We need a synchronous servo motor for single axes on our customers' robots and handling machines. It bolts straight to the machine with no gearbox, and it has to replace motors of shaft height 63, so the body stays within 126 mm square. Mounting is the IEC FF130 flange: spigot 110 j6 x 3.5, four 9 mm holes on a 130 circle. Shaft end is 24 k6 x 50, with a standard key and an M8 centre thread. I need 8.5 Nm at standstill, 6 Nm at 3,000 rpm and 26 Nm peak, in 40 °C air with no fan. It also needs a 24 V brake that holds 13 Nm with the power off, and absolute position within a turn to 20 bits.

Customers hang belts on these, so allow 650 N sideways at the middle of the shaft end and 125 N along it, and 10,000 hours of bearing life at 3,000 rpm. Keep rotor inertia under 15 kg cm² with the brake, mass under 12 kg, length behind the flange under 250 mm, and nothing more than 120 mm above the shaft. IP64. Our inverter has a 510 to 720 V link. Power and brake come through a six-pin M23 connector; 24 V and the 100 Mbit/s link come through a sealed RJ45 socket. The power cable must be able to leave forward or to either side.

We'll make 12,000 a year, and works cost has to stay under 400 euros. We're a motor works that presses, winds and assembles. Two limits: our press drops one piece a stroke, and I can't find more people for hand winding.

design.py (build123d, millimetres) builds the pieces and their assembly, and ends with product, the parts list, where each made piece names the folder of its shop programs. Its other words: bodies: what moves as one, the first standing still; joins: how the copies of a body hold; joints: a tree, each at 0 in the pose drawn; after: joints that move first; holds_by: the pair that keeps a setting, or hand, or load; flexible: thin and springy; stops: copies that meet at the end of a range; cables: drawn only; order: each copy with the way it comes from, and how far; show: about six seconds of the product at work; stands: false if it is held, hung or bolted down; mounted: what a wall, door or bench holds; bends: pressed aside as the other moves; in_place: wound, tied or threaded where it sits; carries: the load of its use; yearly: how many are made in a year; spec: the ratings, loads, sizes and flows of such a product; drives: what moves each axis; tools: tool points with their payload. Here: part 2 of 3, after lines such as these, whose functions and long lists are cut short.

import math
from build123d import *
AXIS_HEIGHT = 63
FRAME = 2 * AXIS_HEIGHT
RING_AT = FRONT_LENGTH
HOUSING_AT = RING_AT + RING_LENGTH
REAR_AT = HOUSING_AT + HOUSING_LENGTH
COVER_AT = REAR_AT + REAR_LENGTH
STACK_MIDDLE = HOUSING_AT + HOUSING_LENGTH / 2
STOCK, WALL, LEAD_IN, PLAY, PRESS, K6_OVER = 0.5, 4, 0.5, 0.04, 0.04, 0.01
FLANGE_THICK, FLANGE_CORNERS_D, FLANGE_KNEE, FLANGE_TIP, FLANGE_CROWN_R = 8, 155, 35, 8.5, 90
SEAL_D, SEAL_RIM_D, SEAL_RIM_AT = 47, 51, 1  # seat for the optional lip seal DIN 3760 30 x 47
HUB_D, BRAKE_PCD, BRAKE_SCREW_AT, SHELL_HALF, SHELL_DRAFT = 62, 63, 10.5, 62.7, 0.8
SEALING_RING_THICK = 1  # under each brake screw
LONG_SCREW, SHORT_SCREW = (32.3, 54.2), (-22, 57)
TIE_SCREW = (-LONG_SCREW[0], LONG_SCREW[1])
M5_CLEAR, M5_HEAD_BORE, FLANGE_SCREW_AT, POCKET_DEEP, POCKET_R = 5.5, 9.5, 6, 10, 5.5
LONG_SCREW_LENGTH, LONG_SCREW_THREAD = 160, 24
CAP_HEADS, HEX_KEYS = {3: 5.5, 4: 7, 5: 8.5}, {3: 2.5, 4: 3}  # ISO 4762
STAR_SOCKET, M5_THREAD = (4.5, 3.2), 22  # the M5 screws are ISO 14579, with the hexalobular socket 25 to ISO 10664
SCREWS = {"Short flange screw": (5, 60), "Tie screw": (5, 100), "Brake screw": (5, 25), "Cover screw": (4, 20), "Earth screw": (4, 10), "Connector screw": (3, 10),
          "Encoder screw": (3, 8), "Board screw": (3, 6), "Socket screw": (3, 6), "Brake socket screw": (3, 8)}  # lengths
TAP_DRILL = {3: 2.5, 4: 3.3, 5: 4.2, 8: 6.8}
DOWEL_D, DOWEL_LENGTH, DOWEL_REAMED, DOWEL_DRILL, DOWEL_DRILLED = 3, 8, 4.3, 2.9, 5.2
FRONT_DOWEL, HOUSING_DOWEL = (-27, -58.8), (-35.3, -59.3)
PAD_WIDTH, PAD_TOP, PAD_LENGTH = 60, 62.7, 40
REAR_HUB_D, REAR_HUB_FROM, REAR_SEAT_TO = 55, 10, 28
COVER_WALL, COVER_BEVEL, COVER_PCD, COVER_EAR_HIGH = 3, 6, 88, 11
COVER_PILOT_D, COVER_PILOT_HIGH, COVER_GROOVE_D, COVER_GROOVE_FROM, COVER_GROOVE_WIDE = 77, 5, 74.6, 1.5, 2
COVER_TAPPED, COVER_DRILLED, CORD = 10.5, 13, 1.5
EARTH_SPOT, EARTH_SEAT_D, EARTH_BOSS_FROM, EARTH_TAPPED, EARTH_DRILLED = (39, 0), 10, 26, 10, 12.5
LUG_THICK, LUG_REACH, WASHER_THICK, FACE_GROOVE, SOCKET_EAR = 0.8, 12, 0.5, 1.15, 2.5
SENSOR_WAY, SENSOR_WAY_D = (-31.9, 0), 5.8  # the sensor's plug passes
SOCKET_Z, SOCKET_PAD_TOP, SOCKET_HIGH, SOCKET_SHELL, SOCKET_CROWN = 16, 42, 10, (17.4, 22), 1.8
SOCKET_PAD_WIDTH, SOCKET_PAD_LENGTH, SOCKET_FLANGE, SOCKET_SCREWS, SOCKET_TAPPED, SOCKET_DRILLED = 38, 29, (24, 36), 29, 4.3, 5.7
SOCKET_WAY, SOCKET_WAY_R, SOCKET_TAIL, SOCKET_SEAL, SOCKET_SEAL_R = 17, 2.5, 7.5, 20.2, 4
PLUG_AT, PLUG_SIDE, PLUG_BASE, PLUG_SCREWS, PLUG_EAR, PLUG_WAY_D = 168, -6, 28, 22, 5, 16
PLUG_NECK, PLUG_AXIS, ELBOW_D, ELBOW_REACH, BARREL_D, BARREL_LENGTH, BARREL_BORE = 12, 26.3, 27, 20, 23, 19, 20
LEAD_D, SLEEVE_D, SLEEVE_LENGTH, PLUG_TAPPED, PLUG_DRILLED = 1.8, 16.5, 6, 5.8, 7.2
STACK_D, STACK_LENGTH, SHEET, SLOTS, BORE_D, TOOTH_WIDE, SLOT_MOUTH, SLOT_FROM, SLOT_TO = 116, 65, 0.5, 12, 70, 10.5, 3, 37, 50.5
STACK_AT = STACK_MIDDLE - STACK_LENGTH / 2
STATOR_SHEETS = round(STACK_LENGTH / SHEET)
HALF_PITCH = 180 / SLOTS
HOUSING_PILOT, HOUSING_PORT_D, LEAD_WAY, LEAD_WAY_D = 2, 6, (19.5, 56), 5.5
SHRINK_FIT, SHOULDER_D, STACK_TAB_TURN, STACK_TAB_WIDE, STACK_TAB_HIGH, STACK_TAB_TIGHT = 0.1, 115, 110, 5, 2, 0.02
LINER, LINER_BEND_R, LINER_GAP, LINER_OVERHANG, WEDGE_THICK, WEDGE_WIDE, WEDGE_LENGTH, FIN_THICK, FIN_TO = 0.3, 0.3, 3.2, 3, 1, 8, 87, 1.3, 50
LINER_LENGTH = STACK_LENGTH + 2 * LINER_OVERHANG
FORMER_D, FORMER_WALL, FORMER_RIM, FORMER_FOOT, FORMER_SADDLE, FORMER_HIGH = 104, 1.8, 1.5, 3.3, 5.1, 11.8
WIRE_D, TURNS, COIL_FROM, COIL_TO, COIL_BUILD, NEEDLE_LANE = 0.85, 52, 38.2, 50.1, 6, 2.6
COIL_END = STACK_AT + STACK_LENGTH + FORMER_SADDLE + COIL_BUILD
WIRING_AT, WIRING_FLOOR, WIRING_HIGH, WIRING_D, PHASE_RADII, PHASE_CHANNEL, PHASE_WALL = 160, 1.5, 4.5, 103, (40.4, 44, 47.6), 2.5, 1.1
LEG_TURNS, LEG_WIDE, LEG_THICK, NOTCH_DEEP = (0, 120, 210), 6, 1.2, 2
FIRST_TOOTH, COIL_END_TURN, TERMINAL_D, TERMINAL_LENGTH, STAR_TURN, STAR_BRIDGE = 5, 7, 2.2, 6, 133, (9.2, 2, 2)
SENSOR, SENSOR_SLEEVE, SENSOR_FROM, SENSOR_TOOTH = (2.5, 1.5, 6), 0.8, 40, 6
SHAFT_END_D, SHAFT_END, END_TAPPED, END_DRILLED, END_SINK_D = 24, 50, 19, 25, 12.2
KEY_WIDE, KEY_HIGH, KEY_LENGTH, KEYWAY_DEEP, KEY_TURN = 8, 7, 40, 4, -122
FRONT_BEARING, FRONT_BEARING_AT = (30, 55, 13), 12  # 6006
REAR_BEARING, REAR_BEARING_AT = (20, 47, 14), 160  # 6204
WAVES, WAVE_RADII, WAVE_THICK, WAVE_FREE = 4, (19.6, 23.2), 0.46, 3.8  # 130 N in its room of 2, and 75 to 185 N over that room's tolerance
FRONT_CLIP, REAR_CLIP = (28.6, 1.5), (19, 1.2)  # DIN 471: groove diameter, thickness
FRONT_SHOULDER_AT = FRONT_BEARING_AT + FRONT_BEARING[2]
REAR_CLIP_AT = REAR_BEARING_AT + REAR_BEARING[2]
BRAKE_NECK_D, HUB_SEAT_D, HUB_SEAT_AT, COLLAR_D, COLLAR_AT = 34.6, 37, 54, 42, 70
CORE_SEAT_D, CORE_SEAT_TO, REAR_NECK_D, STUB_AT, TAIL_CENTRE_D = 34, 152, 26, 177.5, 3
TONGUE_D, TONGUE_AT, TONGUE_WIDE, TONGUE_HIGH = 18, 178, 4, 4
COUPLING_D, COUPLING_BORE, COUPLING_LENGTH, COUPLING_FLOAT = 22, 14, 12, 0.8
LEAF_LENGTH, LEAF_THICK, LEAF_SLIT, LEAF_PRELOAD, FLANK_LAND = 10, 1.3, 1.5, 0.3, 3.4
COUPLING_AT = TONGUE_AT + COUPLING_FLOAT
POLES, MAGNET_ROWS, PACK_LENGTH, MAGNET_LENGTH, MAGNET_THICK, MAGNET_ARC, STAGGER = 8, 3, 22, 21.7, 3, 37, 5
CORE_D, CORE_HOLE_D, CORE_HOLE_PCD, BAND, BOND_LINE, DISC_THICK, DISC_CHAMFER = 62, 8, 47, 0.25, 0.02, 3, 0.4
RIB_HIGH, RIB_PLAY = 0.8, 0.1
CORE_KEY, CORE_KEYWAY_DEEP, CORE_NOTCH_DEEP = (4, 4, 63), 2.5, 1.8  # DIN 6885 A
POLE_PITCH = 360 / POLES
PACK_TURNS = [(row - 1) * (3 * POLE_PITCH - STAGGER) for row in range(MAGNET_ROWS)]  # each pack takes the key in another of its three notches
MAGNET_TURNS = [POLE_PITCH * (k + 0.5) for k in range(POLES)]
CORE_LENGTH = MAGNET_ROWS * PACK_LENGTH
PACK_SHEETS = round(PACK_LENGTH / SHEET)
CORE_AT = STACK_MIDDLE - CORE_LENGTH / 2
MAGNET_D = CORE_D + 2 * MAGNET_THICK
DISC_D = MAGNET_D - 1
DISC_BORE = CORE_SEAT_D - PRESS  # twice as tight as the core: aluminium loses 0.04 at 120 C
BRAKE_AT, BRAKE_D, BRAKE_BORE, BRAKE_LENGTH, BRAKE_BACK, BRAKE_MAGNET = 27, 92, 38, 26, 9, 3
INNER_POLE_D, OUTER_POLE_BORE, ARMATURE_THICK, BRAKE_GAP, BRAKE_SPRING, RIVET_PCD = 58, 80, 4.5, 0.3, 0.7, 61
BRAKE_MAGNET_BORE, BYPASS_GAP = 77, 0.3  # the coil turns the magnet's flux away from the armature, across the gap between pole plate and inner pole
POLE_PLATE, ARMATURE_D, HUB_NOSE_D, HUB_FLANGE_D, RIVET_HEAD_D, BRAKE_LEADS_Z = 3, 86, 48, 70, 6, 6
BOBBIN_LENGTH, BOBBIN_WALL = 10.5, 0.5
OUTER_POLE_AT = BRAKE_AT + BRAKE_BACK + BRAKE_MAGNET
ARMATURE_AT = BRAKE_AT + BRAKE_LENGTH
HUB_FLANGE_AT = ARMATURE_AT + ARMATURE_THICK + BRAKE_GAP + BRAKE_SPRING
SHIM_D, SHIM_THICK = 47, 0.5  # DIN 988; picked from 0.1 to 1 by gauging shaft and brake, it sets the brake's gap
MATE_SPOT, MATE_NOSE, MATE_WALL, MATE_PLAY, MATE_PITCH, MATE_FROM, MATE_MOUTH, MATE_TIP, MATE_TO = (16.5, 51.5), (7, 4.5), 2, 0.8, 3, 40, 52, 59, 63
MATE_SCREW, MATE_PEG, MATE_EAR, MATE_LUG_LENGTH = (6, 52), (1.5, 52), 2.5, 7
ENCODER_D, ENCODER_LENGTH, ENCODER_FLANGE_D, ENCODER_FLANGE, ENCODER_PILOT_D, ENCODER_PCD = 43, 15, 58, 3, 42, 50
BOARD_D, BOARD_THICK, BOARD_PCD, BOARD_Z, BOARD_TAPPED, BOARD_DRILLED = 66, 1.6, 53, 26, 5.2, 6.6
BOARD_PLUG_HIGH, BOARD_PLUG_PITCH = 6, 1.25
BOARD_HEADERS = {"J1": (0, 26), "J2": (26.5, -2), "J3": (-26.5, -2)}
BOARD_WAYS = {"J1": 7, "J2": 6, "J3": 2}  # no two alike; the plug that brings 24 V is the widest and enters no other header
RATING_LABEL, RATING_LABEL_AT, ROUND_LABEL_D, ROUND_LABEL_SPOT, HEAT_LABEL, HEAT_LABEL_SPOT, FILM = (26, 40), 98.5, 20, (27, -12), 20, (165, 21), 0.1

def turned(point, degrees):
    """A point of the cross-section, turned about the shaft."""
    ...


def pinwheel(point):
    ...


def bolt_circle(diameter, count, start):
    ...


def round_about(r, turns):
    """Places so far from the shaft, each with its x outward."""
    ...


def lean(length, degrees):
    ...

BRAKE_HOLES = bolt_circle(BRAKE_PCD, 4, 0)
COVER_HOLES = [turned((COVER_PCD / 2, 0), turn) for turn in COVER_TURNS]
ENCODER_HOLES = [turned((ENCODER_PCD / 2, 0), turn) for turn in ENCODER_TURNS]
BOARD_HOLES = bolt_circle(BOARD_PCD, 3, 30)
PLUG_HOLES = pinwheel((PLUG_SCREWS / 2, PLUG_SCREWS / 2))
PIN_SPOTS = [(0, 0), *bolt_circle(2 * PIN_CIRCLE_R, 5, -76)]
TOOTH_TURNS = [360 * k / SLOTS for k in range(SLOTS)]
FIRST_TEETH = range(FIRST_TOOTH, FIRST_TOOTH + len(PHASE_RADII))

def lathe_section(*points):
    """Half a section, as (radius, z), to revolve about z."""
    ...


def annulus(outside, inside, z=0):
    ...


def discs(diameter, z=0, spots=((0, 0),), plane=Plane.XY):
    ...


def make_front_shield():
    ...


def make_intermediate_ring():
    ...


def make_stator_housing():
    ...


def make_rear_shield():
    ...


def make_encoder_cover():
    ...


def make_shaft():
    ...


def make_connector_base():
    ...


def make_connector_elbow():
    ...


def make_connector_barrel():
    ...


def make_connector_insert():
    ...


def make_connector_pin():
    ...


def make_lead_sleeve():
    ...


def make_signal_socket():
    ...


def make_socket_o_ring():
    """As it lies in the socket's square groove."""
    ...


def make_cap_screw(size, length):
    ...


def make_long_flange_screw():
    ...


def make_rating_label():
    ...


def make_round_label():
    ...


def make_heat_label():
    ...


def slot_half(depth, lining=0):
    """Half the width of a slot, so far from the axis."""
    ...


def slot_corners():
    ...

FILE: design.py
def make_stator_lamination():
    with BuildSketch() as slot:
        Polygon(*slot_corners(), align=None)
        fillet(slot.vertices().group_by(Axis.X)[-1], LINER_BEND_R + LINER)
    with BuildPart() as lamination:
        with BuildSketch():
            add(annulus(STACK_D + SHRINK_FIT, BORE_D))
            with PolarLocations(0, SLOTS, HALF_PITCH):
                add(slot.sketch, mode=Mode.SUBTRACT)
            with Locations(*round_about(STACK_D / 2, [STACK_TAB_TURN])):
                RectangleRounded(2 * STACK_TAB_HIGH, STACK_TAB_WIDE + STACK_TAB_TIGHT, 0.4)
        extrude(amount=SHEET)
    return lamination.part


def liner_face(lining):
    """Half of the liner's outer (0) or inner face, from its lip to the slot's floor."""
    lip, floor = SLOT_FROM + lining, SLOT_TO - lining
    return [(lip, LINER_GAP / 2), (lip, slot_half(lip, lining)), (floor, slot_half(floor, lining))]


def make_slot_liner():
    outer, inner = (side + [(x, -y) for x, y in side[::-1]] for side in (liner_face(0), liner_face(LINER)))
    with BuildPart() as liner:
        with BuildSketch() as section:
            Polygon(*outer, *inner[::-1], align=None)
            for face, radius in ((inner, LINER_BEND_R), (outer, LINER_BEND_R + LINER)):
                fillet([section.vertices().sort_by_distance((*fold, 0))[0] for fold in face[1:-1]], radius)
        extrude(amount=LINER_LENGTH)
    return liner.part


def make_slot_wedge():
    """A tee: the head shuts the slot, and the fin stands in the needle's lane."""
    high = FIN_TO - SLOT_FROM - LINER
    with BuildPart() as wedge:
        with BuildSketch():
            RectangleRounded(WEDGE_LENGTH, WEDGE_WIDE, 2)
        extrude(amount=WEDGE_THICK)
        with BuildSketch(Plane.XY.offset(WEDGE_THICK)):
            SlotOverall(WEDGE_LENGTH - 1, FIN_THICK)
        extrude(amount=high - WEDGE_THICK, taper=0.7)
    return wedge.part


def make_coil_former():
    """Stands on a foot at each tooth. It leaves the slots open from end to end, for the needle and then for the wedges."""
    outside, inside, wide = FORMER_D / 2, FORMER_D / 2 - FORMER_RIM, TOOTH_WIDE + 2 * LINER
    level = Plane.XY.offset(FORMER_FOOT)
    with BuildPart() as finger:
        with BuildSketch(Plane.YZ.offset(COIL_FROM - 1)) as saddle:
            with Locations((0, FORMER_FOOT)):
                Trapezoid(wide, FORMER_SADDLE - FORMER_FOOT, 89, align=(Align.CENTER, Align.MIN))
            fillet(saddle.vertices().group_by(Axis.Y)[-1], 1.5)
        extrude(amount=inside + 1.5 - COIL_FROM)
        with BuildSketch(level):
            with Locations((COIL_FROM, 0)):
                Rectangle(FORMER_WALL, wide + 0.2, align=(Align.MAX, Align.CENTER))
        extrude(amount=FORMER_SADDLE + COIL_BUILD - FORMER_FOOT, taper=1)
        with BuildSketch(level):
            with Locations((COIL_FROM, 0)):
                Rectangle(FORMER_WALL, TOOTH_WIDE - 0.4, align=(Align.MAX, Align.CENTER))
                with GridLocations(0, TOOTH_WIDE - 2, 1, 2):
                    Rectangle(inside - COIL_FROM, 1.6, align=(Align.MIN, Align.CENTER))
        extrude(amount=-FORMER_FOOT, taper=1)
    with BuildPart() as former:
        revolve(lathe_section((inside, FORMER_FOOT), (outside, FORMER_FOOT), (outside - 0.16, FORMER_HIGH), (inside + 0.16, FORMER_HIGH)), Axis.Z)
        with PolarLocations(0, SLOTS):
            add(finger.part)
        # notches for the legs of the connection ring
        with BuildSketch(Plane.XY.offset(FORMER_HIGH)):
            with Locations(*round_about(outside, LEG_TURNS)):
                Rectangle(4 * FORMER_RIM, LEG_WIDE + 0.1)
        extrude(amount=-NOTCH_DEEP, mode=Mode.SUBTRACT)
    return former.part


def make_tooth_coil():
    window = STACK_LENGTH + 2 * FORMER_SADDLE
    with BuildPart() as coil:
        for depth in (COIL_FROM, COIL_TO):
            with BuildSketch(Plane.YZ.offset(depth)):
                RectangleRounded(2 * lean(depth, HALF_PITCH) - NEEDLE_LANE / math.cos(math.radians(HALF_PITCH)), window + 2 * COIL_BUILD, COIL_BUILD)
        loft(ruled=True)
        extrude(discs(2 * COIL_TO - 0.1), window, both=True, mode=Mode.INTERSECT)
        with BuildSketch(Plane.YZ):
            RectangleRounded(TOOTH_WIDE + 2 * LINER, window, 1.5)
        extrude(amount=SLOT_TO, mode=Mode.SUBTRACT)
    return coil.part


def coil_end(tooth, side):
    """Where the start (-1) or the finish (1) of a coil comes up into the channel of its phase: radius and turn."""
    return PHASE_RADII[(tooth - FIRST_TOOTH) % len(PHASE_RADII)], 2 * HALF_PITCH * tooth + side * COIL_END_TURN


def coil_spot(tooth, side):
    r, turn = coil_end(tooth, side)
    return turned((r, 0), turn)


def make_connection_ring():
    reach, terminals = PHASE_CHANNEL / 2 + PHASE_WALL, [coil_spot(tooth, -1) for tooth in FIRST_TEETH]
    with BuildPart() as ring:
        extrude(annulus(WIRING_D, 2 * (PHASE_RADII[0] - reach)), WIRING_FLOOR)
        extrude(annulus(2 * (PHASE_RADII[-1] + reach), 2 * (PHASE_RADII[0] - reach)), WIRING_HIGH)
        for r in PHASE_RADII:
            extrude(annulus(2 * r + PHASE_CHANNEL, 2 * r - PHASE_CHANNEL, WIRING_FLOOR), WIRING_HIGH, mode=Mode.SUBTRACT)
        # a tower round each terminal, a way for each end of a coil, and the seat of the star bridge
        extrude(discs(2 * reach - 0.4, WIRING_FLOOR, terminals), TERMINAL_LENGTH - WIRING_FLOOR, taper=1)
        extrude(discs(TERMINAL_D, 0, [coil_spot(tooth, side) for tooth in range(SLOTS) for side in (1, -1)]), TERMINAL_LENGTH, mode=Mode.SUBTRACT)
        with BuildSketch(Plane.XY.offset(WIRING_FLOOR)):
            with Locations(*round_about(PHASE_RADII[1], [STAR_TURN])):
                Rectangle(*STAR_BRIDGE[:2])
        extrude(amount=WIRING_HIGH, mode=Mode.SUBTRACT)
        with BuildSketch():
            with Locations(*round_about(WIRING_D / 2 - 0.1, LEG_TURNS)):
                Rectangle(LEG_THICK, LEG_WIDE, align=(Align.MAX, Align.CENTER))
        extrude(amount=STACK_AT + STACK_LENGTH + FORMER_HIGH - NOTCH_DEEP - WIRING_AT, taper=0.7)
    return ring.part


def make_phase_terminal():
    with BuildPart() as terminal:
        extrude(discs(TERMINAL_D - PLAY), TERMINAL_LENGTH)
    return terminal.part


def make_star_bridge():
    with BuildPart() as bridge:
        Box(*STAR_BRIDGE, align=(Align.CENTER, Align.CENTER, Align.MIN))
    return bridge.part


# Sensor and sleeve lie along x on z = 0; the leads leave at x = 0.
def sensor_section(wall):
    with BuildSketch(Plane.YZ) as section:
        with Locations((0, SENSOR[1] / 2 + SENSOR_SLEEVE)):
            RectangleRounded(SENSOR[0] + 2 * wall, SENSOR[1] + 2 * wall, 0.3 + wall)
    return section.sketch


def make_temperature_sensor():
    with BuildPart() as sensor:
        extrude(sensor_section(0), SENSOR[2])
    return sensor.part


def make_sensor_sleeve():
    with BuildPart() as sleeve:
        extrude(sensor_section(SENSOR_SLEEVE), SENSOR[2] + 3)
        extrude(sensor_section(0), SENSOR[2], mode=Mode.SUBTRACT)
    return sleeve.part


def make_rotor_lamination():
    rib = 2 * lean(CORE_D / 2, (POLE_PITCH - MAGNET_ARC) / 2) - 2 * RIB_PLAY
    with BuildPart() as lamination:
        with BuildSketch():
            add(annulus(CORE_D, CORE_SEAT_D))
            # a rib between each two magnets places them
            with PolarLocations(CORE_D / 2, POLES):
                RectangleRounded(2 * RIB_HIGH, rib, 0.3)
            with Locations(*round_about(CORE_HOLE_PCD / 2, MAGNET_TURNS)):
                Circle(CORE_HOLE_D / 2, mode=Mode.SUBTRACT)
            with Locations(*round_about(CORE_SEAT_D / 2, [90 - turn for turn in PACK_TURNS])):
                RectangleRounded(2 * CORE_NOTCH_DEEP, CORE_KEY[0] + PLAY, 0.25, mode=Mode.SUBTRACT)
        extrude(amount=SHEET)
    return lamination.part


def make_balancing_disc():
    with BuildPart() as disc:
        extrude(annulus(DISC_D, DISC_BORE), DISC_THICK)
        chamfer(disc.edges().filter_by(GeomType.CIRCLE), DISC_CHAMFER)
    return disc.part


def make_magnet():
    with BuildPart() as magnet:
        with BuildSketch():
            add(annulus(MAGNET_D, CORE_D + 2 * BOND_LINE))
            Polygon((0, 0), turned((MAGNET_D, 0), -MAGNET_ARC / 2), turned((MAGNET_D, 0), MAGNET_ARC / 2), align=None, mode=Mode.INTERSECT)
        extrude(amount=MAGNET_LENGTH)
    return magnet.part


def make_rotor_band():
    with BuildPart() as band:
        extrude(annulus(MAGNET_D + 2 * BAND, MAGNET_D + 2 * BOND_LINE), CORE_LENGTH)
    return band.part


def make_key(wide, high, length):
    with BuildPart() as key:
        with BuildSketch():
            SlotOverall(length, wide, rotation=90)
        extrude(amount=high)
        chamfer(key.edges().filter_by(Plane.XY), 0.3)
    return key.part


def raceway(bore, outside):
    """Pitch circle, ball, and the lands of the inner and the outer ring, as diameters."""
    pitch, ball = (bore + outside) / 2, 0.29 * (outside - bore)
    return pitch, ball, pitch - 0.6 * ball, pitch + 0.6 * ball


def make_inner_ring(bore, outside, width):
    pitch, ball, land, _ = raceway(bore, outside)
    with BuildPart() as ring:
        extrude(annulus(land, bore), width)
        chamfer(ring.edges().filter_by(GeomType.CIRCLE).sort_by(SortBy.RADIUS)[:2], LEAD_IN)
        with Locations((0, 0, width / 2)):
            Torus(pitch / 2, ball / 2 + PLAY, mode=Mode.SUBTRACT)
    return ring.part


def make_outer_ring(bore, outside, width):
    pitch, ball, inner_land, land = raceway(bore, outside)
    with BuildPart() as ring:
        extrude(annulus(outside, land), width)
        chamfer(ring.edges().filter_by(GeomType.CIRCLE).sort_by(SortBy.RADIUS)[-2:], LEAD_IN)
        for z in (0.4, width - 0.9):
            extrude(annulus(land + 1, inner_land + 0.6, z), 0.5)
        with Locations((0, 0, width / 2)):
            Torus(pitch / 2, ball / 2)
    return ring.part


def make_circlip(groove, thick):
    """DIN 471."""
    r = groove / 2
    with BuildPart() as clip:
        with BuildSketch():
            with Locations((0, -0.6)):
                Circle(r + 2.4)
            with Locations((-3, r + 1.9), (3, r + 1.9)):
                Circle(2.2)
                Circle(1, mode=Mode.SUBTRACT)
            Circle(r, mode=Mode.SUBTRACT)
            Rectangle(2, groove, align=(Align.CENTER, Align.MIN), mode=Mode.SUBTRACT)
        extrude(amount=thick)
    return clip.part


def make_wave_spring():
    """As fitted, 0.15 into each of its two seats."""
    swing = (REAR_AT + REAR_SEAT_TO - REAR_CLIP_AT + 0.3 - WAVE_THICK) / 2
    with BuildPart() as spring:
        with BuildLine(mode=Mode.PRIVATE):
            rims = [Spline(*[(*turned((r, 0), a), swing * (1 + math.cos(math.radians(WAVES * a)))) for a in range(0, 360, 9)], periodic=True) for r in WAVE_RADII]
        extrude(Face.make_surface_from_curves(*[rim.edge() for rim in rims]), WAVE_THICK, dir=(0, 0, 1))
    return spring.part


def make_brake_yoke():
    """Back plate and inner pole; its pilot clamps the front bearing."""
    bore, pilot, nose = BRAKE_BORE / 2, (FRONT_BEARING[1] - PLAY) / 2, FRONT_SHOULDER_AT - BRAKE_AT
    with BuildPart() as yoke:
        revolve(lathe_section((bore, 0), (SEAL_D / 2 + 0.5, 0), (SEAL_D / 2 + 0.5, nose), (pilot - 0.3, nose), (pilot, nose + 0.3), (pilot, 0), (BRAKE_D / 2, 0), (BRAKE_D / 2, BRAKE_BACK),
                              (INNER_POLE_D / 2, BRAKE_BACK), (INNER_POLE_D / 2, BRAKE_LENGTH), (bore, BRAKE_LENGTH)), Axis.Z)
        extrude(discs(5, 0, BRAKE_HOLES), BRAKE_BACK, mode=Mode.SUBTRACT)
    return yoke.part


def make_brake_magnet():
    with BuildPart() as magnet:
        extrude(annulus(BRAKE_D - 1, BRAKE_MAGNET_BORE), BRAKE_MAGNET)
    return magnet.part


def make_brake_outer_pole():
    with BuildPart() as pole:
        extrude(annulus(BRAKE_D, OUTER_POLE_BORE), BRAKE_LENGTH - BRAKE_BACK - BRAKE_MAGNET)
        extrude(annulus(BRAKE_D, INNER_POLE_D + 2 * BYPASS_GAP), POLE_PLATE)
        extrude(discs(LEAD_WAY_D, plane=Plane((0, 0, BRAKE_LEADS_Z), z_dir=LEAD_WAY)), BRAKE_D, mode=Mode.SUBTRACT)
    return pole.part


def make_brake_coil():
    with BuildPart() as coil:
        extrude(annulus(OUTER_POLE_BORE - 2 * BOBBIN_WALL, INNER_POLE_D + 2 * BOBBIN_WALL), BOBBIN_LENGTH - 2 * BOBBIN_WALL)
    return coil.part


def make_brake_bobbin():
    with BuildPart() as bobbin:
        extrude(annulus(OUTER_POLE_BORE, INNER_POLE_D), BOBBIN_LENGTH)
        extrude(annulus(BRAKE_D, INNER_POLE_D + 2 * BOBBIN_WALL, BOBBIN_WALL), BOBBIN_LENGTH - 2 * BOBBIN_WALL, mode=Mode.SUBTRACT)
    return bobbin.part


def make_brake_armature():
    with BuildPart() as armature:
        extrude(annulus(ARMATURE_D, HUB_NOSE_D + 0.1), ARMATURE_THICK)
        extrude(discs(RIVET_HEAD_D + 0.1, 0, bolt_circle(RIVET_PCD, 3, 0)), ARMATURE_THICK, mode=Mode.SUBTRACT)
    return armature.part


def make_brake_spring():
    """A flat ring, riveted to hub and armature in turn; the closed brake draws three of its sectors forward."""
    with BuildPart() as spring:
        extrude(annulus(HUB_FLANGE_D, HUB_NOSE_D + 4), BRAKE_SPRING)
        extrude(discs(8, 0, bolt_circle(RIVET_PCD, 3, 60)), -BRAKE_GAP)
        extrude(discs(6, BRAKE_SPRING, bolt_circle(RIVET_PCD, 3, 60)), -BRAKE_GAP, mode=Mode.SUBTRACT)
        extrude(discs(4, 0, bolt_circle(RIVET_PCD, 3, 0)), BRAKE_SPRING, mode=Mode.SUBTRACT)
    return spring.part


def make_brake_hub():
    with BuildPart() as hub:
        extrude(annulus(HUB_NOSE_D, HUB_SEAT_D, HUB_SEAT_AT + 1 - HUB_FLANGE_AT), COLLAR_AT - SHIM_THICK - HUB_SEAT_AT - 1)
        chamfer(hub.edges().filter_by(GeomType.CIRCLE), LEAD_IN)
        extrude(annulus(HUB_FLANGE_D, HUB_NOSE_D - 2), 3.5)
        extrude(discs(4, 0, bolt_circle(RIVET_PCD, 3, 0)), -BRAKE_SPRING)
        extrude(discs(RIVET_HEAD_D, -BRAKE_SPRING, bolt_circle(RIVET_PCD, 3, 0)), -3)
    return hub.part


def make_brake_shim():
    with BuildPart() as shim:
        extrude(annulus(SHIM_D, HUB_SEAT_D + 0.2), SHIM_THICK)
    return shim.part


# The brake's plug and socket are built in the frame of the shaft, with z as the station.
def mate_section(station, wall):
    """Two corners are cut off, as the key."""
    with BuildSketch(Plane.XY.offset(station)) as section:
        with Locations(MATE_SPOT):
            Rectangle(MATE_NOSE[0] + 2 * wall, MATE_NOSE[1] + 2 * wall)
        chamfer(section.vertices().group_by(Axis.Y)[-1], 1.5 + 0.5 * wall)
    return section.sketch


def make_brake_plug():
    """Sits on the outer pole, over the way of the coil's ends."""
    with BuildPart() as plug:
        with BuildSketch(Plane.XY.offset(MATE_FROM)):
            with Locations((MATE_SPOT[0], MATE_SPOT[1] + MATE_NOSE[1] / 2 + 0.5)):
                Rectangle(MATE_NOSE[0] + 2, 15, align=(Align.CENTER, Align.MAX))
            Circle(BRAKE_D / 2, mode=Mode.SUBTRACT)
        extrude(amount=MATE_MOUTH - 1 - MATE_FROM)
        extrude(mate_section(MATE_MOUTH - 1, 0), MATE_TIP - MATE_MOUTH)
        extrude(mate_section(MATE_TIP - 1, 0), 1, taper=35)
    return plug.part


def make_brake_socket():
    seat = RING_AT - STOCK
    with BuildPart() as socket:
        extrude(mate_section(MATE_MOUTH, MATE_WALL), MATE_TO - MATE_MOUTH)
        with BuildSketch(Plane.XY.offset(seat)):
            with Locations((MATE_PEG[0] - 2, MATE_PEG[1] - 0.5)):
                Rectangle(MATE_SPOT[0] - MATE_PEG[0], 5.4, align=(Align.MIN, Align.CENTER))
        extrude(amount=-MATE_EAR)
        extrude(discs(TAP_DRILL[3] - 0.1, seat, [MATE_PEG]), 3)
        extrude(discs(3.2, seat, [MATE_SCREW]), -MATE_EAR, mode=Mode.SUBTRACT)
        extrude(mate_section(MATE_MOUTH, MATE_PLAY), MATE_TIP + 1 - MATE_MOUTH, mode=Mode.SUBTRACT)
        extrude(mate_section(MATE_MOUTH, MATE_PLAY + LEAD_IN), 1, taper=30, mode=Mode.SUBTRACT)
    return socket.part


def coupling_slots():
    """At each end: the slot for the tongue, and the slit that frees the leaves beside it. The leaves are drawn as moulded, into the tongue."""
    half, back = (TONGUE_WIDE - LEAF_PRELOAD) / 2, (TONGUE_WIDE - LEAF_PRELOAD) / 2 + LEAF_THICK
    flank = [(half + 0.4, 0), (half, 2 * LEAD_IN), (half, FLANK_LAND), (half - 0.06, LEAF_LENGTH)]
    with BuildPart() as slots:
        with BuildSketch(Plane.YZ) as section:
            with Locations((-LEAF_PRELOAD / 2, 0)):
                Polygon(*flank, *[(-y, z) for y, z in flank[::-1]], align=None)
                Polygon((back, 0), (back + LEAF_SLIT, 0), (back + LEAF_SLIT - 0.1, LEAF_LENGTH), (back + 0.1, LEAF_LENGTH), align=None)
            fillet(section.vertices().group_by(Axis.Y)[-1], 0.5)
        extrude(amount=COUPLING_D, both=True)
    return [slots.part, Location((0, 0, COUPLING_LENGTH), (180, 0, 90)) * slots.part]


def coupling_ring():
    outside, inside = COUPLING_D / 2, COUPLING_BORE / 2
    with BuildPart() as ring:
        revolve(lathe_section((inside + 0.15, 0), (outside, 0), (outside - 0.15, COUPLING_LENGTH), (inside, COUPLING_LENGTH)), Axis.Z)
    return ring.part


def make_coupling_disc():
    with BuildPart() as disc:
        add(coupling_ring())
        for slots in coupling_slots():
            add(slots, mode=Mode.SUBTRACT)
    return disc.part


def make_encoder_case():
    with BuildPart() as case:
        extrude(discs(ENCODER_D), ENCODER_LENGTH)
        extrude(discs(ENCODER_PILOT_D - PLAY), -3)
        chamfer(case.edges().group_by(Axis.Z)[0] + case.edges().group_by(Axis.Z)[-1], LEAD_IN)
        extrude(discs(ENCODER_FLANGE_D), ENCODER_FLANGE)
        extrude(discs(3.4, 0, ENCODER_HOLES), ENCODER_FLANGE, mode=Mode.SUBTRACT)
        extrude(discs(COUPLING_D + 4, 4.5), -7.5, mode=Mode.SUBTRACT)
        extrude(discs(10), ENCODER_LENGTH - 3, mode=Mode.SUBTRACT)
        extrude(discs(14, ENCODER_LENGTH - 3), -3, mode=Mode.SUBTRACT)
    return case.part


def make_encoder_shaft():
    face = COUPLING_AT + COUPLING_LENGTH + COUPLING_FLOAT - COVER_AT
    with BuildPart() as shaft:
        extrude(discs(10 - PLAY, face), ENCODER_LENGTH - 3 - face)
        extrude(discs(14 - PLAY, ENCODER_LENGTH - 3), PLAY - 3)
        extrude(discs(TONGUE_D, face), 2)
        with BuildSketch(Plane.XY.offset(face)):
            Circle(TONGUE_D / 2)
            Rectangle(TONGUE_WIDE, 2 * TONGUE_D, mode=Mode.INTERSECT)
        extrude(amount=-TONGUE_HIGH)
    return shaft.part


def make_interface_board():
    with BuildPart() as board:
        extrude(discs(BOARD_D), BOARD_THICK)
        extrude(discs(3.2, 0, BOARD_HOLES), BOARD_THICK, mode=Mode.SUBTRACT)
    return board.part


def make_board_plug(ways):
    """JST GH: the upright header with its latching plug."""
    with BuildPart() as plug:
        with BuildSketch():
            Rectangle(BOARD_PLUG_PITCH * ways + 3.25, 4.25)
        extrude(amount=4.05)
        with BuildSketch():
            Rectangle(BOARD_PLUG_PITCH * (ways + 1), 3)
            with Locations((0, 1.5)):
                Rectangle(2, 1.2)
        extrude(amount=BOARD_PLUG_HIGH)
    return plug.part


def make_earth_lug():
    with BuildPart() as lug:
        with BuildSketch():
            Circle(4)
            Rectangle(3, LUG_REACH, align=(Align.CENTER, Align.MIN))
            Circle(2.15, mode=Mode.SUBTRACT)
        extrude(amount=LUG_THICK)
        with BuildSketch(Plane.XZ.offset(-LUG_REACH)):
            with Locations((0, 2)):
                Circle(1.8)
        extrude(amount=5)
    return lug.part


def make_earth_washer():
    with BuildPart() as washer:
        extrude(annulus(9, 4.3), WASHER_THICK)
    return washer.part


def make_sealing_ring():
    with BuildPart() as ring:
        extrude(annulus(8.9, 5.2), SEALING_RING_THICK)
    return ring.part


def make_dowel():
    with BuildPart() as dowel:
        extrude(discs(DOWEL_D), DOWEL_LENGTH)
        chamfer(dowel.edges().filter_by(GeomType.CIRCLE), 0.3)
    return dowel.part


def make_o_ring(bore):
    with BuildPart() as ring:
        Torus((bore + CORD) / 2, CORD / 2)
    return ring.part


def at(station, spot=(0, 0), turn=0):
    """A piece on the shaft's line, or beside it, with its z toward the rear."""
    return Plane((station, spot[0], AXIS_HEIGHT + spot[1]), x_dir=(0, 1, 0), z_dir=(1, 0, 0)).location * Rot(0, 0, turn)


def facing_front(station, spot=(0, 0), turn=0):
    return at(station, spot, turn) * Rot(0, 180, 0)

PLUG = Location((PLUG_AT, PLUG_SIDE, AXIS_HEIGHT + PAD_TOP))
PLUG_MOUTH = PLUG * Location((0, -ELBOW_REACH, PLUG_AXIS), (90, 0, 0))
SOCKET = Location((COVER_AT + SOCKET_Z, 0, AXIS_HEIGHT + SOCKET_PAD_TOP))
BOARD_FACE = COVER_AT + BOARD_Z - BOARD_THICK
LUG_FACE = REAR_AT + EARTH_BOSS_FROM
SENSOR_PLACE = at(COIL_END, turn=TOOTH_TURNS[SENSOR_TOOTH]) * Pos(SENSOR_FROM, 0)
MAGNET_PLACES = [(CORE_AT + (row + 0.5) * PACK_LENGTH - MAGNET_LENGTH / 2, KEY_TURN + pack + turn) for row, pack in enumerate(PACK_TURNS) for turn in MAGNET_TURNS]

if __name__ == "__main__":
    stator_lamination, rotor_lamination, magnet, balancing_disc = make_stator_lamination(), make_rotor_lamination(), make_magnet(), make_balancing_disc()
    slot_liner, slot_wedge, coil_former, tooth_coil = make_slot_liner(), make_slot_wedge(), make_coil_former(), make_tooth_coil()
    long_flange_screw, connector_pin, dowel = make_long_flange_screw(), make_connector_pin(), make_dowel()
    sealing_ring, phase_terminal = make_sealing_ring(), make_phase_terminal()
    screw = {name: make_cap_screw(*size) for name, size in SCREWS.items()}
    assembly = Compound(children=[
        at(0) * make_front_shield(),  # Front shield-1
        at(RING_AT) * make_intermediate_ring(),  # Intermediate ring-1
        at(HOUSING_AT) * make_stator_housing(),  # Stator housing-1
        at(REAR_AT) * make_rear_shield(),  # Rear shield-1
        at(COVER_AT) * make_encoder_cover(),  # Encoder cover-1
        *[at(station - DOWEL_LENGTH / 2, spot) * dowel for station, spot in ((RING_AT, FRONT_DOWEL), (HOUSING_AT, HOUSING_DOWEL), (REAR_AT, HOUSING_DOWEL))],  # Dowel
        *[facing_front(FLANGE_SCREW_AT, spot) * long_flange_screw for spot in pinwheel(LONG_SCREW)],  # Long flange screw
        *[facing_front(FLANGE_SCREW_AT, spot) * screw["Short flange screw"] for spot in pinwheel(SHORT_SCREW)],  # Short flange screw
        *[facing_front(RING_AT + POCKET_DEEP, spot) * screw["Tie screw"] for spot in pinwheel(TIE_SCREW)],  # Tie screw
        *[at(STACK_AT + k * SHEET) * stator_lamination for k in range(STATOR_SHEETS)],  # Stator lamination
        *[at(STACK_AT - LINER_OVERHANG, turn=turn + HALF_PITCH) * slot_liner for turn in TOOTH_TURNS],  # Slot liner
        *[at(STACK_MIDDLE, turn=turn + HALF_PITCH) * Location((SLOT_FROM + LINER, 0, 0), (0, 90, 0)) * slot_wedge for turn in TOOTH_TURNS],  # Slot wedge
        facing_front(STACK_AT) * coil_former,  # Coil former-1
        at(STACK_AT + STACK_LENGTH) * coil_former,  # Coil former-2
        *[at(STACK_MIDDLE, turn=turn) * tooth_coil for turn in TOOTH_TURNS],  # Tooth coil
        SENSOR_PLACE * make_temperature_sensor(),  # Temperature sensor-1
        SENSOR_PLACE * make_sensor_sleeve(),  # Sensor sleeve-1
        at(WIRING_AT) * make_connection_ring(),  # Connection ring-1
        *[at(WIRING_AT, coil_spot(tooth, -1)) * phase_terminal for tooth in FIRST_TEETH],  # Phase terminal
        at(WIRING_AT + WIRING_FLOOR, turn=STAR_TURN) * Pos(PHASE_RADII[1], 0) * make_star_bridge(),  # Star bridge-1
        at(0, turn=KEY_TURN) * make_shaft(),  # Shaft-1
        at(-SHAFT_END / 2, turn=KEY_TURN) * Location((0, SHAFT_END_D / 2 - KEYWAY_DEEP, 0), (-90, 0, 0)) * make_key(KEY_WIDE, KEY_HIGH, KEY_LENGTH),  # Key-1
        at(STACK_MIDDLE, turn=KEY_TURN) * Location((0, CORE_SEAT_D / 2 - CORE_KEYWAY_DEEP, 0), (-90, 0, 0)) * make_key(*CORE_KEY),  # Core key-1
        *[at(station) * balancing_disc for station in (CORE_AT - DISC_THICK, CORE_AT + CORE_LENGTH)],  # Balancing disc
        *[at(CORE_AT + k * SHEET, turn=KEY_TURN + PACK_TURNS[k // PACK_SHEETS]) * rotor_lamination for k in range(MAGNET_ROWS * PACK_SHEETS)],  # Rotor lamination
        *[at(station, turn=turn) * magnet for station, turn in MAGNET_PLACES],  # Rotor magnet
        at(CORE_AT) * make_rotor_band(),  # Rotor band-1
        at(FRONT_BEARING_AT) * make_inner_ring(*FRONT_BEARING),  # Front bearing inner ring-1
        at(FRONT_BEARING_AT) * make_outer_ring(*FRONT_BEARING),  # Front bearing outer ring-1
        at(FRONT_BEARING_AT - FRONT_CLIP[1]) * make_circlip(*FRONT_CLIP),  # Front circlip-1
        at(REAR_BEARING_AT) * make_inner_ring(*REAR_BEARING),  # Rear bearing inner ring-1
        at(REAR_BEARING_AT) * make_outer_ring(*REAR_BEARING),  # Rear bearing outer ring-1
        at(REAR_CLIP_AT) * make_circlip(*REAR_CLIP),  # Rear circlip-1
        at(REAR_CLIP_AT - 0.15) * make_wave_spring(),  # Wave spring-1
        at(BRAKE_AT) * make_brake_yoke(),  # Brake yoke-1
        at(BRAKE_AT + BRAKE_BACK) * make_brake_magnet(),  # Brake magnet-1
        at(OUTER_POLE_AT) * make_brake_outer_pole(),  # Brake outer pole-1
        at(OUTER_POLE_AT + POLE_PLATE) * make_brake_bobbin(),  # Brake bobbin-1
        at(OUTER_POLE_AT + POLE_PLATE + BOBBIN_WALL) * make_brake_coil(),  # Brake coil-1
        at(ARMATURE_AT) * make_brake_armature(),  # Brake armature-1
        at(HUB_FLANGE_AT - BRAKE_SPRING) * make_brake_spring(),  # Brake spring-1
        at(HUB_FLANGE_AT) * make_brake_hub(),  # Brake hub-1
        at(COLLAR_AT - SHIM_THICK) * make_brake_shim(),  # Brake shim-1
        at(0) * make_brake_plug(),  # Brake plug-1
        at(0) * make_brake_socket(),  # Brake socket-1
        facing_front(RING_AT - STOCK - MATE_EAR, MATE_SCREW) * screw["Brake socket screw"],  # Brake socket screw-1
        *[facing_front(BRAKE_SCREW_AT, spot) * sealing_ring for spot in BRAKE_HOLES],  # Sealing ring
        *[facing_front(BRAKE_SCREW_AT - SEALING_RING_THICK, spot) * screw["Brake screw"] for spot in BRAKE_HOLES],  # Brake screw
        at(COUPLING_AT, turn=KEY_TURN) * make_coupling_disc(),  # Coupling disc-1
        at(COVER_AT) * make_encoder_case(),  # Encoder case-1
        at(COVER_AT, turn=KEY_TURN) * make_encoder_shaft(),  # Encoder shaft-1
        *[at(COVER_AT + ENCODER_FLANGE, spot) * screw["Encoder screw"] for spot in ENCODER_HOLES],  # Encoder screw
        facing_front(COVER_AT + BOARD_Z) * make_interface_board(),  # Interface board-1
        *[facing_front(BOARD_FACE, spot) * screw["Board screw"] for spot in BOARD_HOLES],  # Board screw
        facing_front(BOARD_FACE, BOARD_HEADERS["J1"]) * make_board_plug(BOARD_WAYS["J1"]),  # Link plug-1
        facing_front(BOARD_FACE, BOARD_HEADERS["J2"], 90) * make_board_plug(BOARD_WAYS["J2"]),  # Encoder plug-1
        facing_front(BOARD_FACE, BOARD_HEADERS["J3"], 90) * make_board_plug(BOARD_WAYS["J3"]),  # Sensor plug-1
        at(COVER_AT + COVER_GROOVE_FROM + COVER_GROOVE_WIDE / 2) * make_o_ring(74),  # Cover O-ring-1
        *[at(COVER_AT + COVER_EAR_HIGH, spot) * screw["Cover screw"] for spot in COVER_HOLES],  # Cover screw
        SOCKET * make_signal_socket(),  # Signal socket-1
        SOCKET * Pos(0, 0, FACE_GROOVE / 2) * make_socket_o_ring(),  # Socket O-ring-1
        *[SOCKET * Pos(*spot, SOCKET_EAR) * screw["Socket screw"] for spot in bolt_circle(SOCKET_SCREWS, 2, 90)],  # Socket screw
        PLUG * make_lead_sleeve(),  # Lead sleeve-1
        PLUG * make_connector_base(),  # Connector base-1
        PLUG * make_connector_elbow(),  # Connector elbow-1
        PLUG_MOUTH * make_connector_barrel(),  # Connector barrel-1
        PLUG_MOUTH * make_connector_insert(),  # Connector insert-1
        *[PLUG_MOUTH * Pos(spot) * connector_pin for spot in PIN_SPOTS],  # Connector pin
        PLUG * Pos(0, 0, FACE_GROOVE / 2) * make_o_ring(19),  # Connector O-ring-1
        *[PLUG * Pos(*spot, PLUG_EAR) * screw["Connector screw"] for spot in PLUG_HOLES],  # Connector screw
        facing_front(LUG_FACE, EARTH_SPOT) * make_earth_lug(),  # Earth lug-1
        facing_front(LUG_FACE - LUG_THICK, EARTH_SPOT) * make_earth_washer(),  # Earth washer-1
        facing_front(LUG_FACE - LUG_THICK - WASHER_THICK, EARTH_SPOT) * screw["Earth screw"],  # Earth screw-1
        Location((RATING_LABEL_AT, 0, FRAME)) * make_rating_label(),  # Rating label-1
        Location((*ROUND_LABEL_SPOT, AXIS_HEIGHT + SHELL_HALF - lean(ROUND_LABEL_SPOT[0] - FLANGE_THICK, SHELL_DRAFT)), (0, SHELL_DRAFT, 0)) * make_round_label(),  # Round label-1
        Location((*HEAT_LABEL_SPOT, AXIS_HEIGHT + PAD_TOP)) * make_heat_label(),  # Heat label-1
    ])


def copies(name, count):
    return [f"{name}-{k + 1}" for k in range(count)]


FORWARD, REARWARD, UP, DOWN = [-1, 0, 0], [1, 0, 0], [0, 0, 1], [0, 0, -1]
LEAD_BEND, PHASE_LEADS_AT, JUMPER_AT, JUMPER_BEND = 7, 172, WIRING_AT + 2.7, 4  # the last in degrees
LOOP_AT, LOOP_BEND, SENSOR_LOOP_R = COVER_AT + 10.3, 3.5, 30  # slack, so that the cover lifts 50 before its plugs are pulled


def via(station, spot, way, body="frame"):
    return [body, [station, spot[0], AXIS_HEIGHT + spot[1]], way]


def from_pin(pin):
    """A lead's way from the crimp of its pin, round the elbow and down through the swivel and the sleeve."""
    across, high = PIN_SPOTS[pin]
    station, level, side = PLUG_AT + across, PAD_TOP + PLUG_AXIS + high, PLUG_SIDE + high
    return [via(station, (PLUG_SIDE - ELBOW_REACH + 5, level), [0, 1, 0], "elbow"), via(station, (side - LEAD_BEND, level), [0, 1, 0], "elbow"),
            via(station, (side, level - LEAD_BEND), DOWN, "elbow"), via(station, (side, PAD_TOP), DOWN), via(station, (side, PAD_TOP - SLEEVE_LENGTH), DOWN)]


def round_shaft(station, r, turn, sense=1):
    return via(station, turned((r, 0), turn), [0, *turned((0, sense), turn)])


def along_channel(station, r, start, end):
    steps = math.ceil((end - start) / 25)
    return [round_shaft(station, r, start + (end - start) * k / steps) for k in range(steps + 1)] if steps > 0 else []


def phase_lead(pin, tooth):
    """Round behind the connection ring, and into the terminal of its phase."""
    r, turn = coil_end(tooth, -1)
    return from_pin(pin) + along_channel(PHASE_LEADS_AT, r, 125, turn - 2 * JUMPER_BEND) + [via(WIRING_AT + TERMINAL_LENGTH, coil_spot(tooth, -1), FORWARD)]


def out_of_coil(tooth, side):
    return [via(station, coil_spot(tooth, side), REARWARD) for station in (COIL_END - 0.2, WIRING_AT)]


def jumper(tooth):
    """From the finish of a coil, along its channel, to the start of the next coil of that phase."""
    following = tooth + len(PHASE_RADII)
    (r, start), (_, end) = coil_end(tooth, 1), coil_end(following, -1)
    down = [[body, point, FORWARD] for body, point, _ in out_of_coil(following, -1)[::-1]]
    return out_of_coil(tooth, 1) + along_channel(JUMPER_AT, r, start + JUMPER_BEND, end - JUMPER_BEND) + down


def star_lead(tooth):
    r, start = coil_end(tooth, 1)
    return out_of_coil(tooth, 1) + along_channel(JUMPER_AT, r, start + JUMPER_BEND, STAR_TURN - 1.2)


def brake_lead(pin, side):
    """From its pin, over the connection ring and through the housing's groove, to the brake's socket."""
    groove = turned(LEAD_WAY, 0.7 * side)
    return from_pin(pin) + [via(WIRING_AT + 3.6 - 0.8 * side, (5, 51.4), [0, 1, 0]), via(REAR_AT + 4, groove, FORWARD), via(HOUSING_AT - 3, groove, FORWARD),
                            via(MATE_TO, (MATE_SPOT[0] - side * MATE_PITCH / 2, MATE_SPOT[1]), FORWARD)]


def brake_coil_end(side):
    way = turned([size / math.hypot(*LEAD_WAY) for size in LEAD_WAY], side)
    return [via(OUTER_POLE_AT + BRAKE_LEADS_Z, (way[0] * d / 2, way[1] * d / 2), [0, *way]) for d in (OUTER_POLE_BORE, BRAKE_D)]


def plug_ways(header):
    """How far each way lies from the middle of its plug."""
    ways = BOARD_WAYS[header]
    return [BOARD_PLUG_PITCH * (k - (ways - 1) / 2) for k in range(ways)]


def to_plug(spot):
    return via(BOARD_FACE - BOARD_PLUG_HIGH, spot, REARWARD)


def sensor_way(aside=0):
    """Inward under the connection ring, and rearward through the shield's wall."""
    hole = (SENSOR_WAY[0], SENSOR_WAY[1] + aside)
    return [via(COIL_END + SENSOR_SLEEVE + SENSOR[1] / 2, (-SENSOR_FROM, aside), [0, 1, 0]), via(WIRING_AT + 6.5, hole, REARWARD), via(COVER_AT + 2, hole, REARWARD)]


def sensor_lead(aside):
    """On in a loop beside the encoder to its plug."""
    plug, half, bight = (BOARD_HEADERS["J3"][0], BOARD_HEADERS["J3"][1] + aside), LOOP_BEND + aside, 125
    return [*sensor_way(aside),
            *[round_shaft(LOOP_AT - half, SENSOR_LOOP_R, turn, -1) for turn in (168, bight)],
            via(LOOP_AT, turned((SENSOR_LOOP_R, -half), bight), REARWARD),
            round_shaft(LOOP_AT + half, SENSOR_LOOP_R, bight, 1), round_shaft(LOOP_AT + half, -plug[0], 172, 1), to_plug(plug)]


def encoder_lead(aside):
    """Half a turn round the encoder to its plug."""
    station, across, high = LOOP_AT - aside, BOARD_HEADERS["J2"][0], BOARD_HEADERS["J2"][1] + aside
    return [via(station, turned((ENCODER_D / 2, 0), 200), [0, *turned((1, 1), 200)]), *[round_shaft(station, across, turn, 1) for turn in (235, 275, 315)],
            via(station, (across, high - LOOP_BEND), UP), via(station + LOOP_BEND, (across, high), REARWARD), to_plug((across, high))]


def link_lead(aside):
    station, high = COVER_AT + SOCKET_Z - 4, BOARD_HEADERS["J1"][1]
    return [via(station, (aside, SOCKET_PAD_TOP - SOCKET_TAIL), DOWN), via(station, (aside, high + 5), DOWN), to_plug((aside, high))]


def put(names, way, travel):
    return {"put": [names] if isinstance(names, str) else names, "from": way, "travel": travel}


PAINT = "#4b5154 paint"  # anthracite, RAL 7016
BRAKE = "permanent-magnet holding brake 13 Nm 24 V 19 W"
CONNECTOR = "angled swivel power connector M23 6-pin 630 V 28 A"
ENCODER = "absolute encoder 20 bit single-turn 5 V 0.5 W, to 120 C"
GREASE = "polyurea grease to 160 C"
STATOR_STACK, ROTOR_CORE = copies("Stator lamination", STATOR_SHEETS), copies("Rotor lamination", MAGNET_ROWS * PACK_SHEETS)
PACKS = [ROTOR_CORE[row * PACK_SHEETS:(row + 1) * PACK_SHEETS] for row in range(MAGNET_ROWS)]
MAGNETS, COILS, PINS = copies("Rotor magnet", POLES * MAGNET_ROWS), copies("Tooth coil", SLOTS), copies("Connector pin", len(PIN_SPOTS))
LINERS, WEDGES, TERMINALS = copies("Slot liner", SLOTS), copies("Slot wedge", SLOTS), copies("Phase terminal", len(PHASE_RADII))
CONNECTOR_HEAD = ["Connector elbow-1", "Connector barrel-1", "Connector insert-1", *PINS]

product = {
    "name": "Synchronous servo motor 1FK7062 with holding brake",
    "yearly": 12000,
    "pieces": {
        # flange face, spigot and all joint faces stay bare, and carry the earth from piece to piece; the motor is painted whole
        "Front shield": {"folder": "front_shield", "material": "aluminium A380", "finish": PAINT, "inside": "aluminium"},
        "Intermediate ring": {"folder": "intermediate_ring", "material": "aluminium A380", "finish": PAINT},
        "Stator housing": {"folder": "stator_housing", "material": "aluminium 6063-T6", "finish": PAINT},
        "Rear shield": {"folder": "rear_shield", "material": "aluminium A380", "finish": PAINT},
        "Encoder cover": {"folder": "encoder_cover", "material": "aluminium A380", "finish": PAINT},
        "Stator lamination": {"folder": "stator_lamination", "material": "electrical steel M400-50A", "finish": "steel"},
        "Rotor lamination": {"folder": "rotor_lamination", "material": "electrical steel M400-50A", "finish": "steel"},
        "Slot liner": {"folder": "slot_liner", "material": "aramid paper", "finish": "#e8e2c8 plastic"},
        "Slot wedge": {"folder": "slot_wedge", "material": "PPS-GF40", "finish": "#8a6a3c plastic"},
        "Coil former": {"folder": "coil_former", "material": "PPS-GF40", "finish": "black plastic"},
        "Connection ring": {"folder": "connection_ring", "material": "PPS-GF40", "finish": "black plastic"},
        "Shaft": {"folder": "shaft", "material": "steel C45", "finish": "steel"},
        "Long flange screw": {"folder": "long_flange_screw", "material": "bolt steel 23MnB4", "finish": "blackened steel",
                              "threads": [{"male": True, "d": 5, "pitch": 0.8, "from": [0, 0, LONG_SCREW_THREAD - LONG_SCREW_LENGTH], "to": [0, 0, -LONG_SCREW_LENGTH]}]},
        "Balancing disc": {"folder": "balancing_disc", "material": "aluminium 6061-T6", "finish": "aluminium"},
        "Coupling disc": {"folder": "coupling_disc", "material": "PA6-GF30", "finish": "black plastic"},
        "Interface board": {"folder": "interface_board", "material": "FR4", "finish": "green plastic"},
        "Rating label": {"folder": "rating_label", "material": "PET", "finish": "white plastic"},
        "Round label": {"folder": "round_label", "material": "PET", "finish": "#f0606a plastic"},
        "Heat label": {"folder": "heat_label", "material": "PET", "finish": "#f2e070 plastic"},
        "Tooth coil": {"bought": f"enamelled copper winding wire {WIRE_D}, grade 2, class H, {TURNS} turns", "material": "copper", "finish": "copper", "grams": 50},
        "Phase terminal": {"bought": "hot-crimp splice 1.5 mm2 for enamelled wire", "material": "copper", "finish": "nickel", "grams": 0.2},
        "Star bridge": {"bought": "hot-crimp splice for three enamelled wires", "material": "copper", "finish": "nickel", "grams": 0.3},
        "Temperature sensor": {"bought": "Pt1000 winding sensor", "finish": "white plastic", "grams": 0.07},
        # protective separation of the signal circuit from the winding, to EN 61800-5-1; the sleeve runs on over both leads to the rear wall
        "Sensor sleeve": {"bought": "double-wall aramid-polyimide shrink sleeve with sealed end, reinforced insulation 8 kV, class H", "finish": "white plastic", "grams": 0.2},
        "Rotor magnet": {"bought": f"NdFeB N38UH arc magnet R34 x 3 x {MAGNET_LENGTH}", "finish": "nickel", "grams": 10.3},
        "Rotor band": {"bought": "glass-fibre banding tape with epoxy", "finish": "#c9c48a plastic", "grams": 6},
        "Key": {"bought": "parallel key DIN 6885 A 8x7x40", "material": "steel C45", "finish": "steel", "grams": 17},
        "Core key": {"bought": "parallel key DIN 6885 A 4x4x63", "material": "steel C45", "finish": "steel", "grams": 7.8},
        "Front bearing inner ring": {"bought": f"ball bearing 6006-2RS1 C3 30x55x13, {GREASE}", "finish": "steel", "grams": 40},
        "Front bearing outer ring": {"bought": f"ball bearing 6006-2RS1 C3 30x55x13, {GREASE}", "finish": "blackened steel", "grams": 80},
        "Rear bearing inner ring": {"bought": f"ball bearing 6204-2Z C3 20x47x14, {GREASE}", "finish": "steel", "grams": 32},
        "Rear bearing outer ring": {"bought": f"ball bearing 6204-2Z C3 20x47x14, {GREASE}", "finish": "steel", "grams": 78},
        "Front circlip": {"bought": "circlip DIN 471 30x1.5", "material": "spring steel", "finish": "blackened steel", "grams": 3.3, "flexible": True},
        "Rear circlip": {"bought": "circlip DIN 471 20x1.2", "material": "spring steel", "finish": "blackened steel", "grams": 1.4, "flexible": True},
        "Wave spring": {"bought": f"wave spring washer for a 47 bearing, {WAVE_FREE} high, 130 N at 2", "material": "spring steel", "finish": "blackened steel", "grams": 1.9, "flexible": True},
        "Brake yoke": {"bought": BRAKE, "finish": "zinc steel", "grams": 595,
                       "threads": [{"male": False, "d": 5, "pitch": 0.8, "from": [*spot, 0], "to": [*spot, BRAKE_BACK]} for spot in BRAKE_HOLES]},
        "Brake magnet": {"bought": BRAKE, "finish": "nickel", "grams": 41},
        "Brake outer pole": {"bought": BRAKE, "finish": "zinc steel", "grams": 232},
        "Brake bobbin": {"bought": BRAKE, "material": "PA6-GF30", "finish": "black plastic", "grams": 4},
        "Brake coil": {"bought": BRAKE, "finish": "copper", "grams": 135},
        "Brake armature": {"bought": BRAKE, "finish": "steel", "grams": 145},
        "Brake spring": {"bought": BRAKE, "material": "spring steel", "finish": "blackened steel", "grams": 9.5, "flexible": True},
        "Brake hub": {"bought": BRAKE, "finish": "zinc steel", "grams": 142},
        "Brake plug": {"bought": BRAKE, "material": "PA6-GF30 V0", "finish": "black plastic", "grams": 2},
        "Brake socket": {"bought": f"keyed blind-mate socket with contacts that float {MATE_PLAY} each way, 2 ways, 24 V 5 A, 125 C", "material": "PA6-GF30 V0", "finish": "black plastic", "grams": 1.5},
        "Brake shim": {"bought": f"shim ring DIN 988 {HUB_SEAT_D}x{SHIM_D}x{SHIM_THICK}", "material": "spring steel", "finish": "steel", "grams": 2.6},
        "Encoder case": {"bought": ENCODER, "finish": "aluminium", "grams": 80},
        "Encoder shaft": {"bought": ENCODER, "finish": "steel", "grams": 12},
        "Link plug": {"bought": f"JST GH header and plug, {BOARD_WAYS['J1']} ways, 50 V 1 A, 105 C", "finish": "#e8e2c8 plastic", "grams": 0.45},
        "Encoder plug": {"bought": f"JST GH header and plug, {BOARD_WAYS['J2']} ways, 50 V 1 A, 105 C", "finish": "#e8e2c8 plastic", "grams": 0.4},
        "Sensor plug": {"bought": f"JST GH header and plug, {BOARD_WAYS['J3']} ways, 50 V 1 A, 105 C", "finish": "#e8e2c8 plastic", "grams": 0.2},
        "Signal socket": {"bought": "sealed, shielded RJ45 flange socket with 24 V contacts", "material": "zinc", "finish": "nickel", "grams": 26},
        "Connector base": {"bought": CONNECTOR, "material": "zinc", "finish": "#35393b paint", "grams": 29},
        "Connector elbow": {"bought": CONNECTOR, "material": "zinc", "finish": PAINT, "grams": 72},
        "Connector barrel": {"bought": CONNECTOR, "finish": "nickel", "grams": 13},
        "Connector insert": {"bought": CONNECTOR, "finish": "#5a1018 plastic", "grams": 4},
        "Connector pin": {"bought": CONNECTOR, "finish": "brass", "grams": 0.8},
        "Lead sleeve": {"bought": "silicone cable sleeve for a 16 hole, six ways", "material": "silicone rubber", "finish": "black rubber", "grams": 1.3},
        "Earth lug": {"bought": "ring terminal M4 1.5 mm2", "material": "copper", "finish": "nickel", "grams": 1},
        "Sealing ring": {"bought": "copper sealing washer DIN 7603 A 5x9x1", "material": "copper", "finish": "copper", "grams": 0.37},
        "Earth washer": {"bought": "DIN137 M4"},
        "Cover O-ring": {"bought": "ORING 74x1.5", "material": "rubber FKM"},
        "Connector O-ring": {"bought": "ORING 19x1.5", "material": "rubber FKM"},
        "Socket O-ring": {"bought": "O-ring 22 x 1.5 for a square groove", "material": "rubber FKM", "finish": "black rubber", "grams": 0.24},
        "Dowel": {"bought": f"ISO2338 {DOWEL_D}x{DOWEL_LENGTH}"},
        # every screw but the earth screw goes in with sealing threadlocker
        **{name: {"bought": f"ISO4762 M{size}x{length}", "finish": "zinc steel" if name == "Earth screw" else "blackened steel"} for name, (size, length) in SCREWS.items() if size in HEX_KEYS},
        **{name: {"bought": f"hexalobular socket head cap screw ISO 14579 M5x{length} 8.8", "material": "bolt steel 23MnB4", "finish": "blackened steel", "grams": round(1.9 + 0.15 * length, 1),
                  "threads": [{"male": True, "d": 5, "pitch": 0.8, "from": [0, 0, M5_THREAD - length], "to": [0, 0, -length]}]} for name, (size, length) in SCREWS.items() if size not in HEX_KEYS},
    },
    "bodies": {
        "frame": ["Front shield-1"],
        "rotor": ["Shaft-1", "Key-1", "Core key-1", *copies("Balancing disc", 2), *ROTOR_CORE, *MAGNETS, "Rotor band-1", "Front bearing inner ring-1", "Rear bearing inner ring-1",
                  "Front circlip-1", "Rear circlip-1", "Brake hub-1", "Brake shim-1", "Brake spring-1", "Coupling disc-1", "Encoder shaft-1"],
        "armature": ["Brake armature-1"],
        "elbow": CONNECTOR_HEAD,
    },
    "joins": [
        # the sheets are glued into a stack as they leave the die, and stay insulated from each other
        *[[a, b, "glue"] for a, b in zip(STATOR_STACK, STATOR_STACK[1:])],
        # bonded shrink fit: the stack is coated with heat-curing epoxy for 180 C, and the hot housing is shrunk over it
        *[[sheet, "Stator housing-1", kind] for sheet in STATOR_STACK for kind in ("press", "glue")],
        # impregnating resin bonds coils, liners, wedges, formers, connection ring, terminals and sensor into one
        ["Coil former-1", STATOR_STACK[0], "glue"], ["Coil former-2", STATOR_STACK[-1], "glue"], ["Connection ring-1", "Coil former-2", "glue"],
        *[[coil, "Coil former-1", "glue"] for coil in COILS],
        *[[liner, other, "glue"] for liner, coil, wedge in zip(LINERS, COILS, WEDGES) for other in (coil, wedge)],
        ["Temperature sensor-1", "Sensor sleeve-1", "crimp"], ["Sensor sleeve-1", COILS[SENSOR_TOOTH], "glue"],
        *[[name, "Connection ring-1", "glue"] for name in (*TERMINALS, "Star bridge-1")],
        # rotor: the sheets are glued into three packs as they leave the die; each magnet is bonded to all the sheets under it
        *[[a, b, "glue"] for pack in PACKS for a, b in zip(pack, pack[1:])],
        *[[name, "Shaft-1", "press"] for name in (*ROTOR_CORE, *copies("Balancing disc", 2), "Key-1", "Core key-1", "Brake hub-1", "Front bearing inner ring-1", "Rear bearing inner ring-1")],
        *[[name, PACKS[k // POLES][PACK_SHEETS // 2], "glue"] for k, name in enumerate(MAGNETS)],
        *[["Rotor band-1", name, "glue"] for name in MAGNETS],
        ["Lead sleeve-1", "Rear shield-1", "press"],
        # dowels m6 in holes reamed H7, both at their nominal size
        ["Dowel-1", "Intermediate ring-1", "press"], ["Dowel-2", "Stator housing-1", "press"], ["Dowel-3", "Stator housing-1", "press"],
        # the header is soldered; the plug latches in it and pulls out
        *[[plug, "Interface board-1", "solder"] for plug in ("Link plug-1", "Encoder plug-1", "Sensor plug-1")],
        ["Rating label-1", "Stator housing-1", "glue"], ["Round label-1", "Front shield-1", "glue"], ["Heat label-1", "Rear shield-1", "glue"],
    ],
    "joints": [
        {"name": "shaft", "type": "hinge", "on": "frame", "moves": "rotor", "at": [0, 0, AXIS_HEIGHT], "axis": REARWARD, "after": {"brake": BRAKE_GAP}},
        # the magnet holds the armature on the poles; coil current cancels its field, and the flat spring lifts the armature
        {"name": "brake", "type": "slide", "on": "rotor", "moves": "armature", "at": [ARMATURE_AT, 0, AXIS_HEIGHT], "axis": REARWARD, "range": [0, BRAKE_GAP],
         "holds_by": ["Brake yoke-1", "Brake armature-1"]},
        # stops and friction are the connector's own; its leads slide in their sleeve as it swivels. Once the signal plug is in, that takes the sector from 55 to 145.
        {"name": "connector", "type": "hinge", "on": "frame", "moves": "elbow", "at": [PLUG_AT, PLUG_SIDE, AXIS_HEIGHT + PAD_TOP + PLUG_NECK], "axis": UP, "range": [-120, 210],
         "holds_by": ["Connector base-1", "Connector elbow-1"]},
    ],
    "stops": [{"joint": "brake", "at": 0, "between": ["Brake armature-1", "Brake yoke-1"]}],
    "bends": [["Brake spring-1", "Brake armature-1"]],
    "drives": [{"joint": "shaft", "by": [STATOR_STACK[STATOR_SHEETS // 2], MAGNETS[POLES]], "rated": 6, "peak": 26, "speed": 18000, "brake": True}],
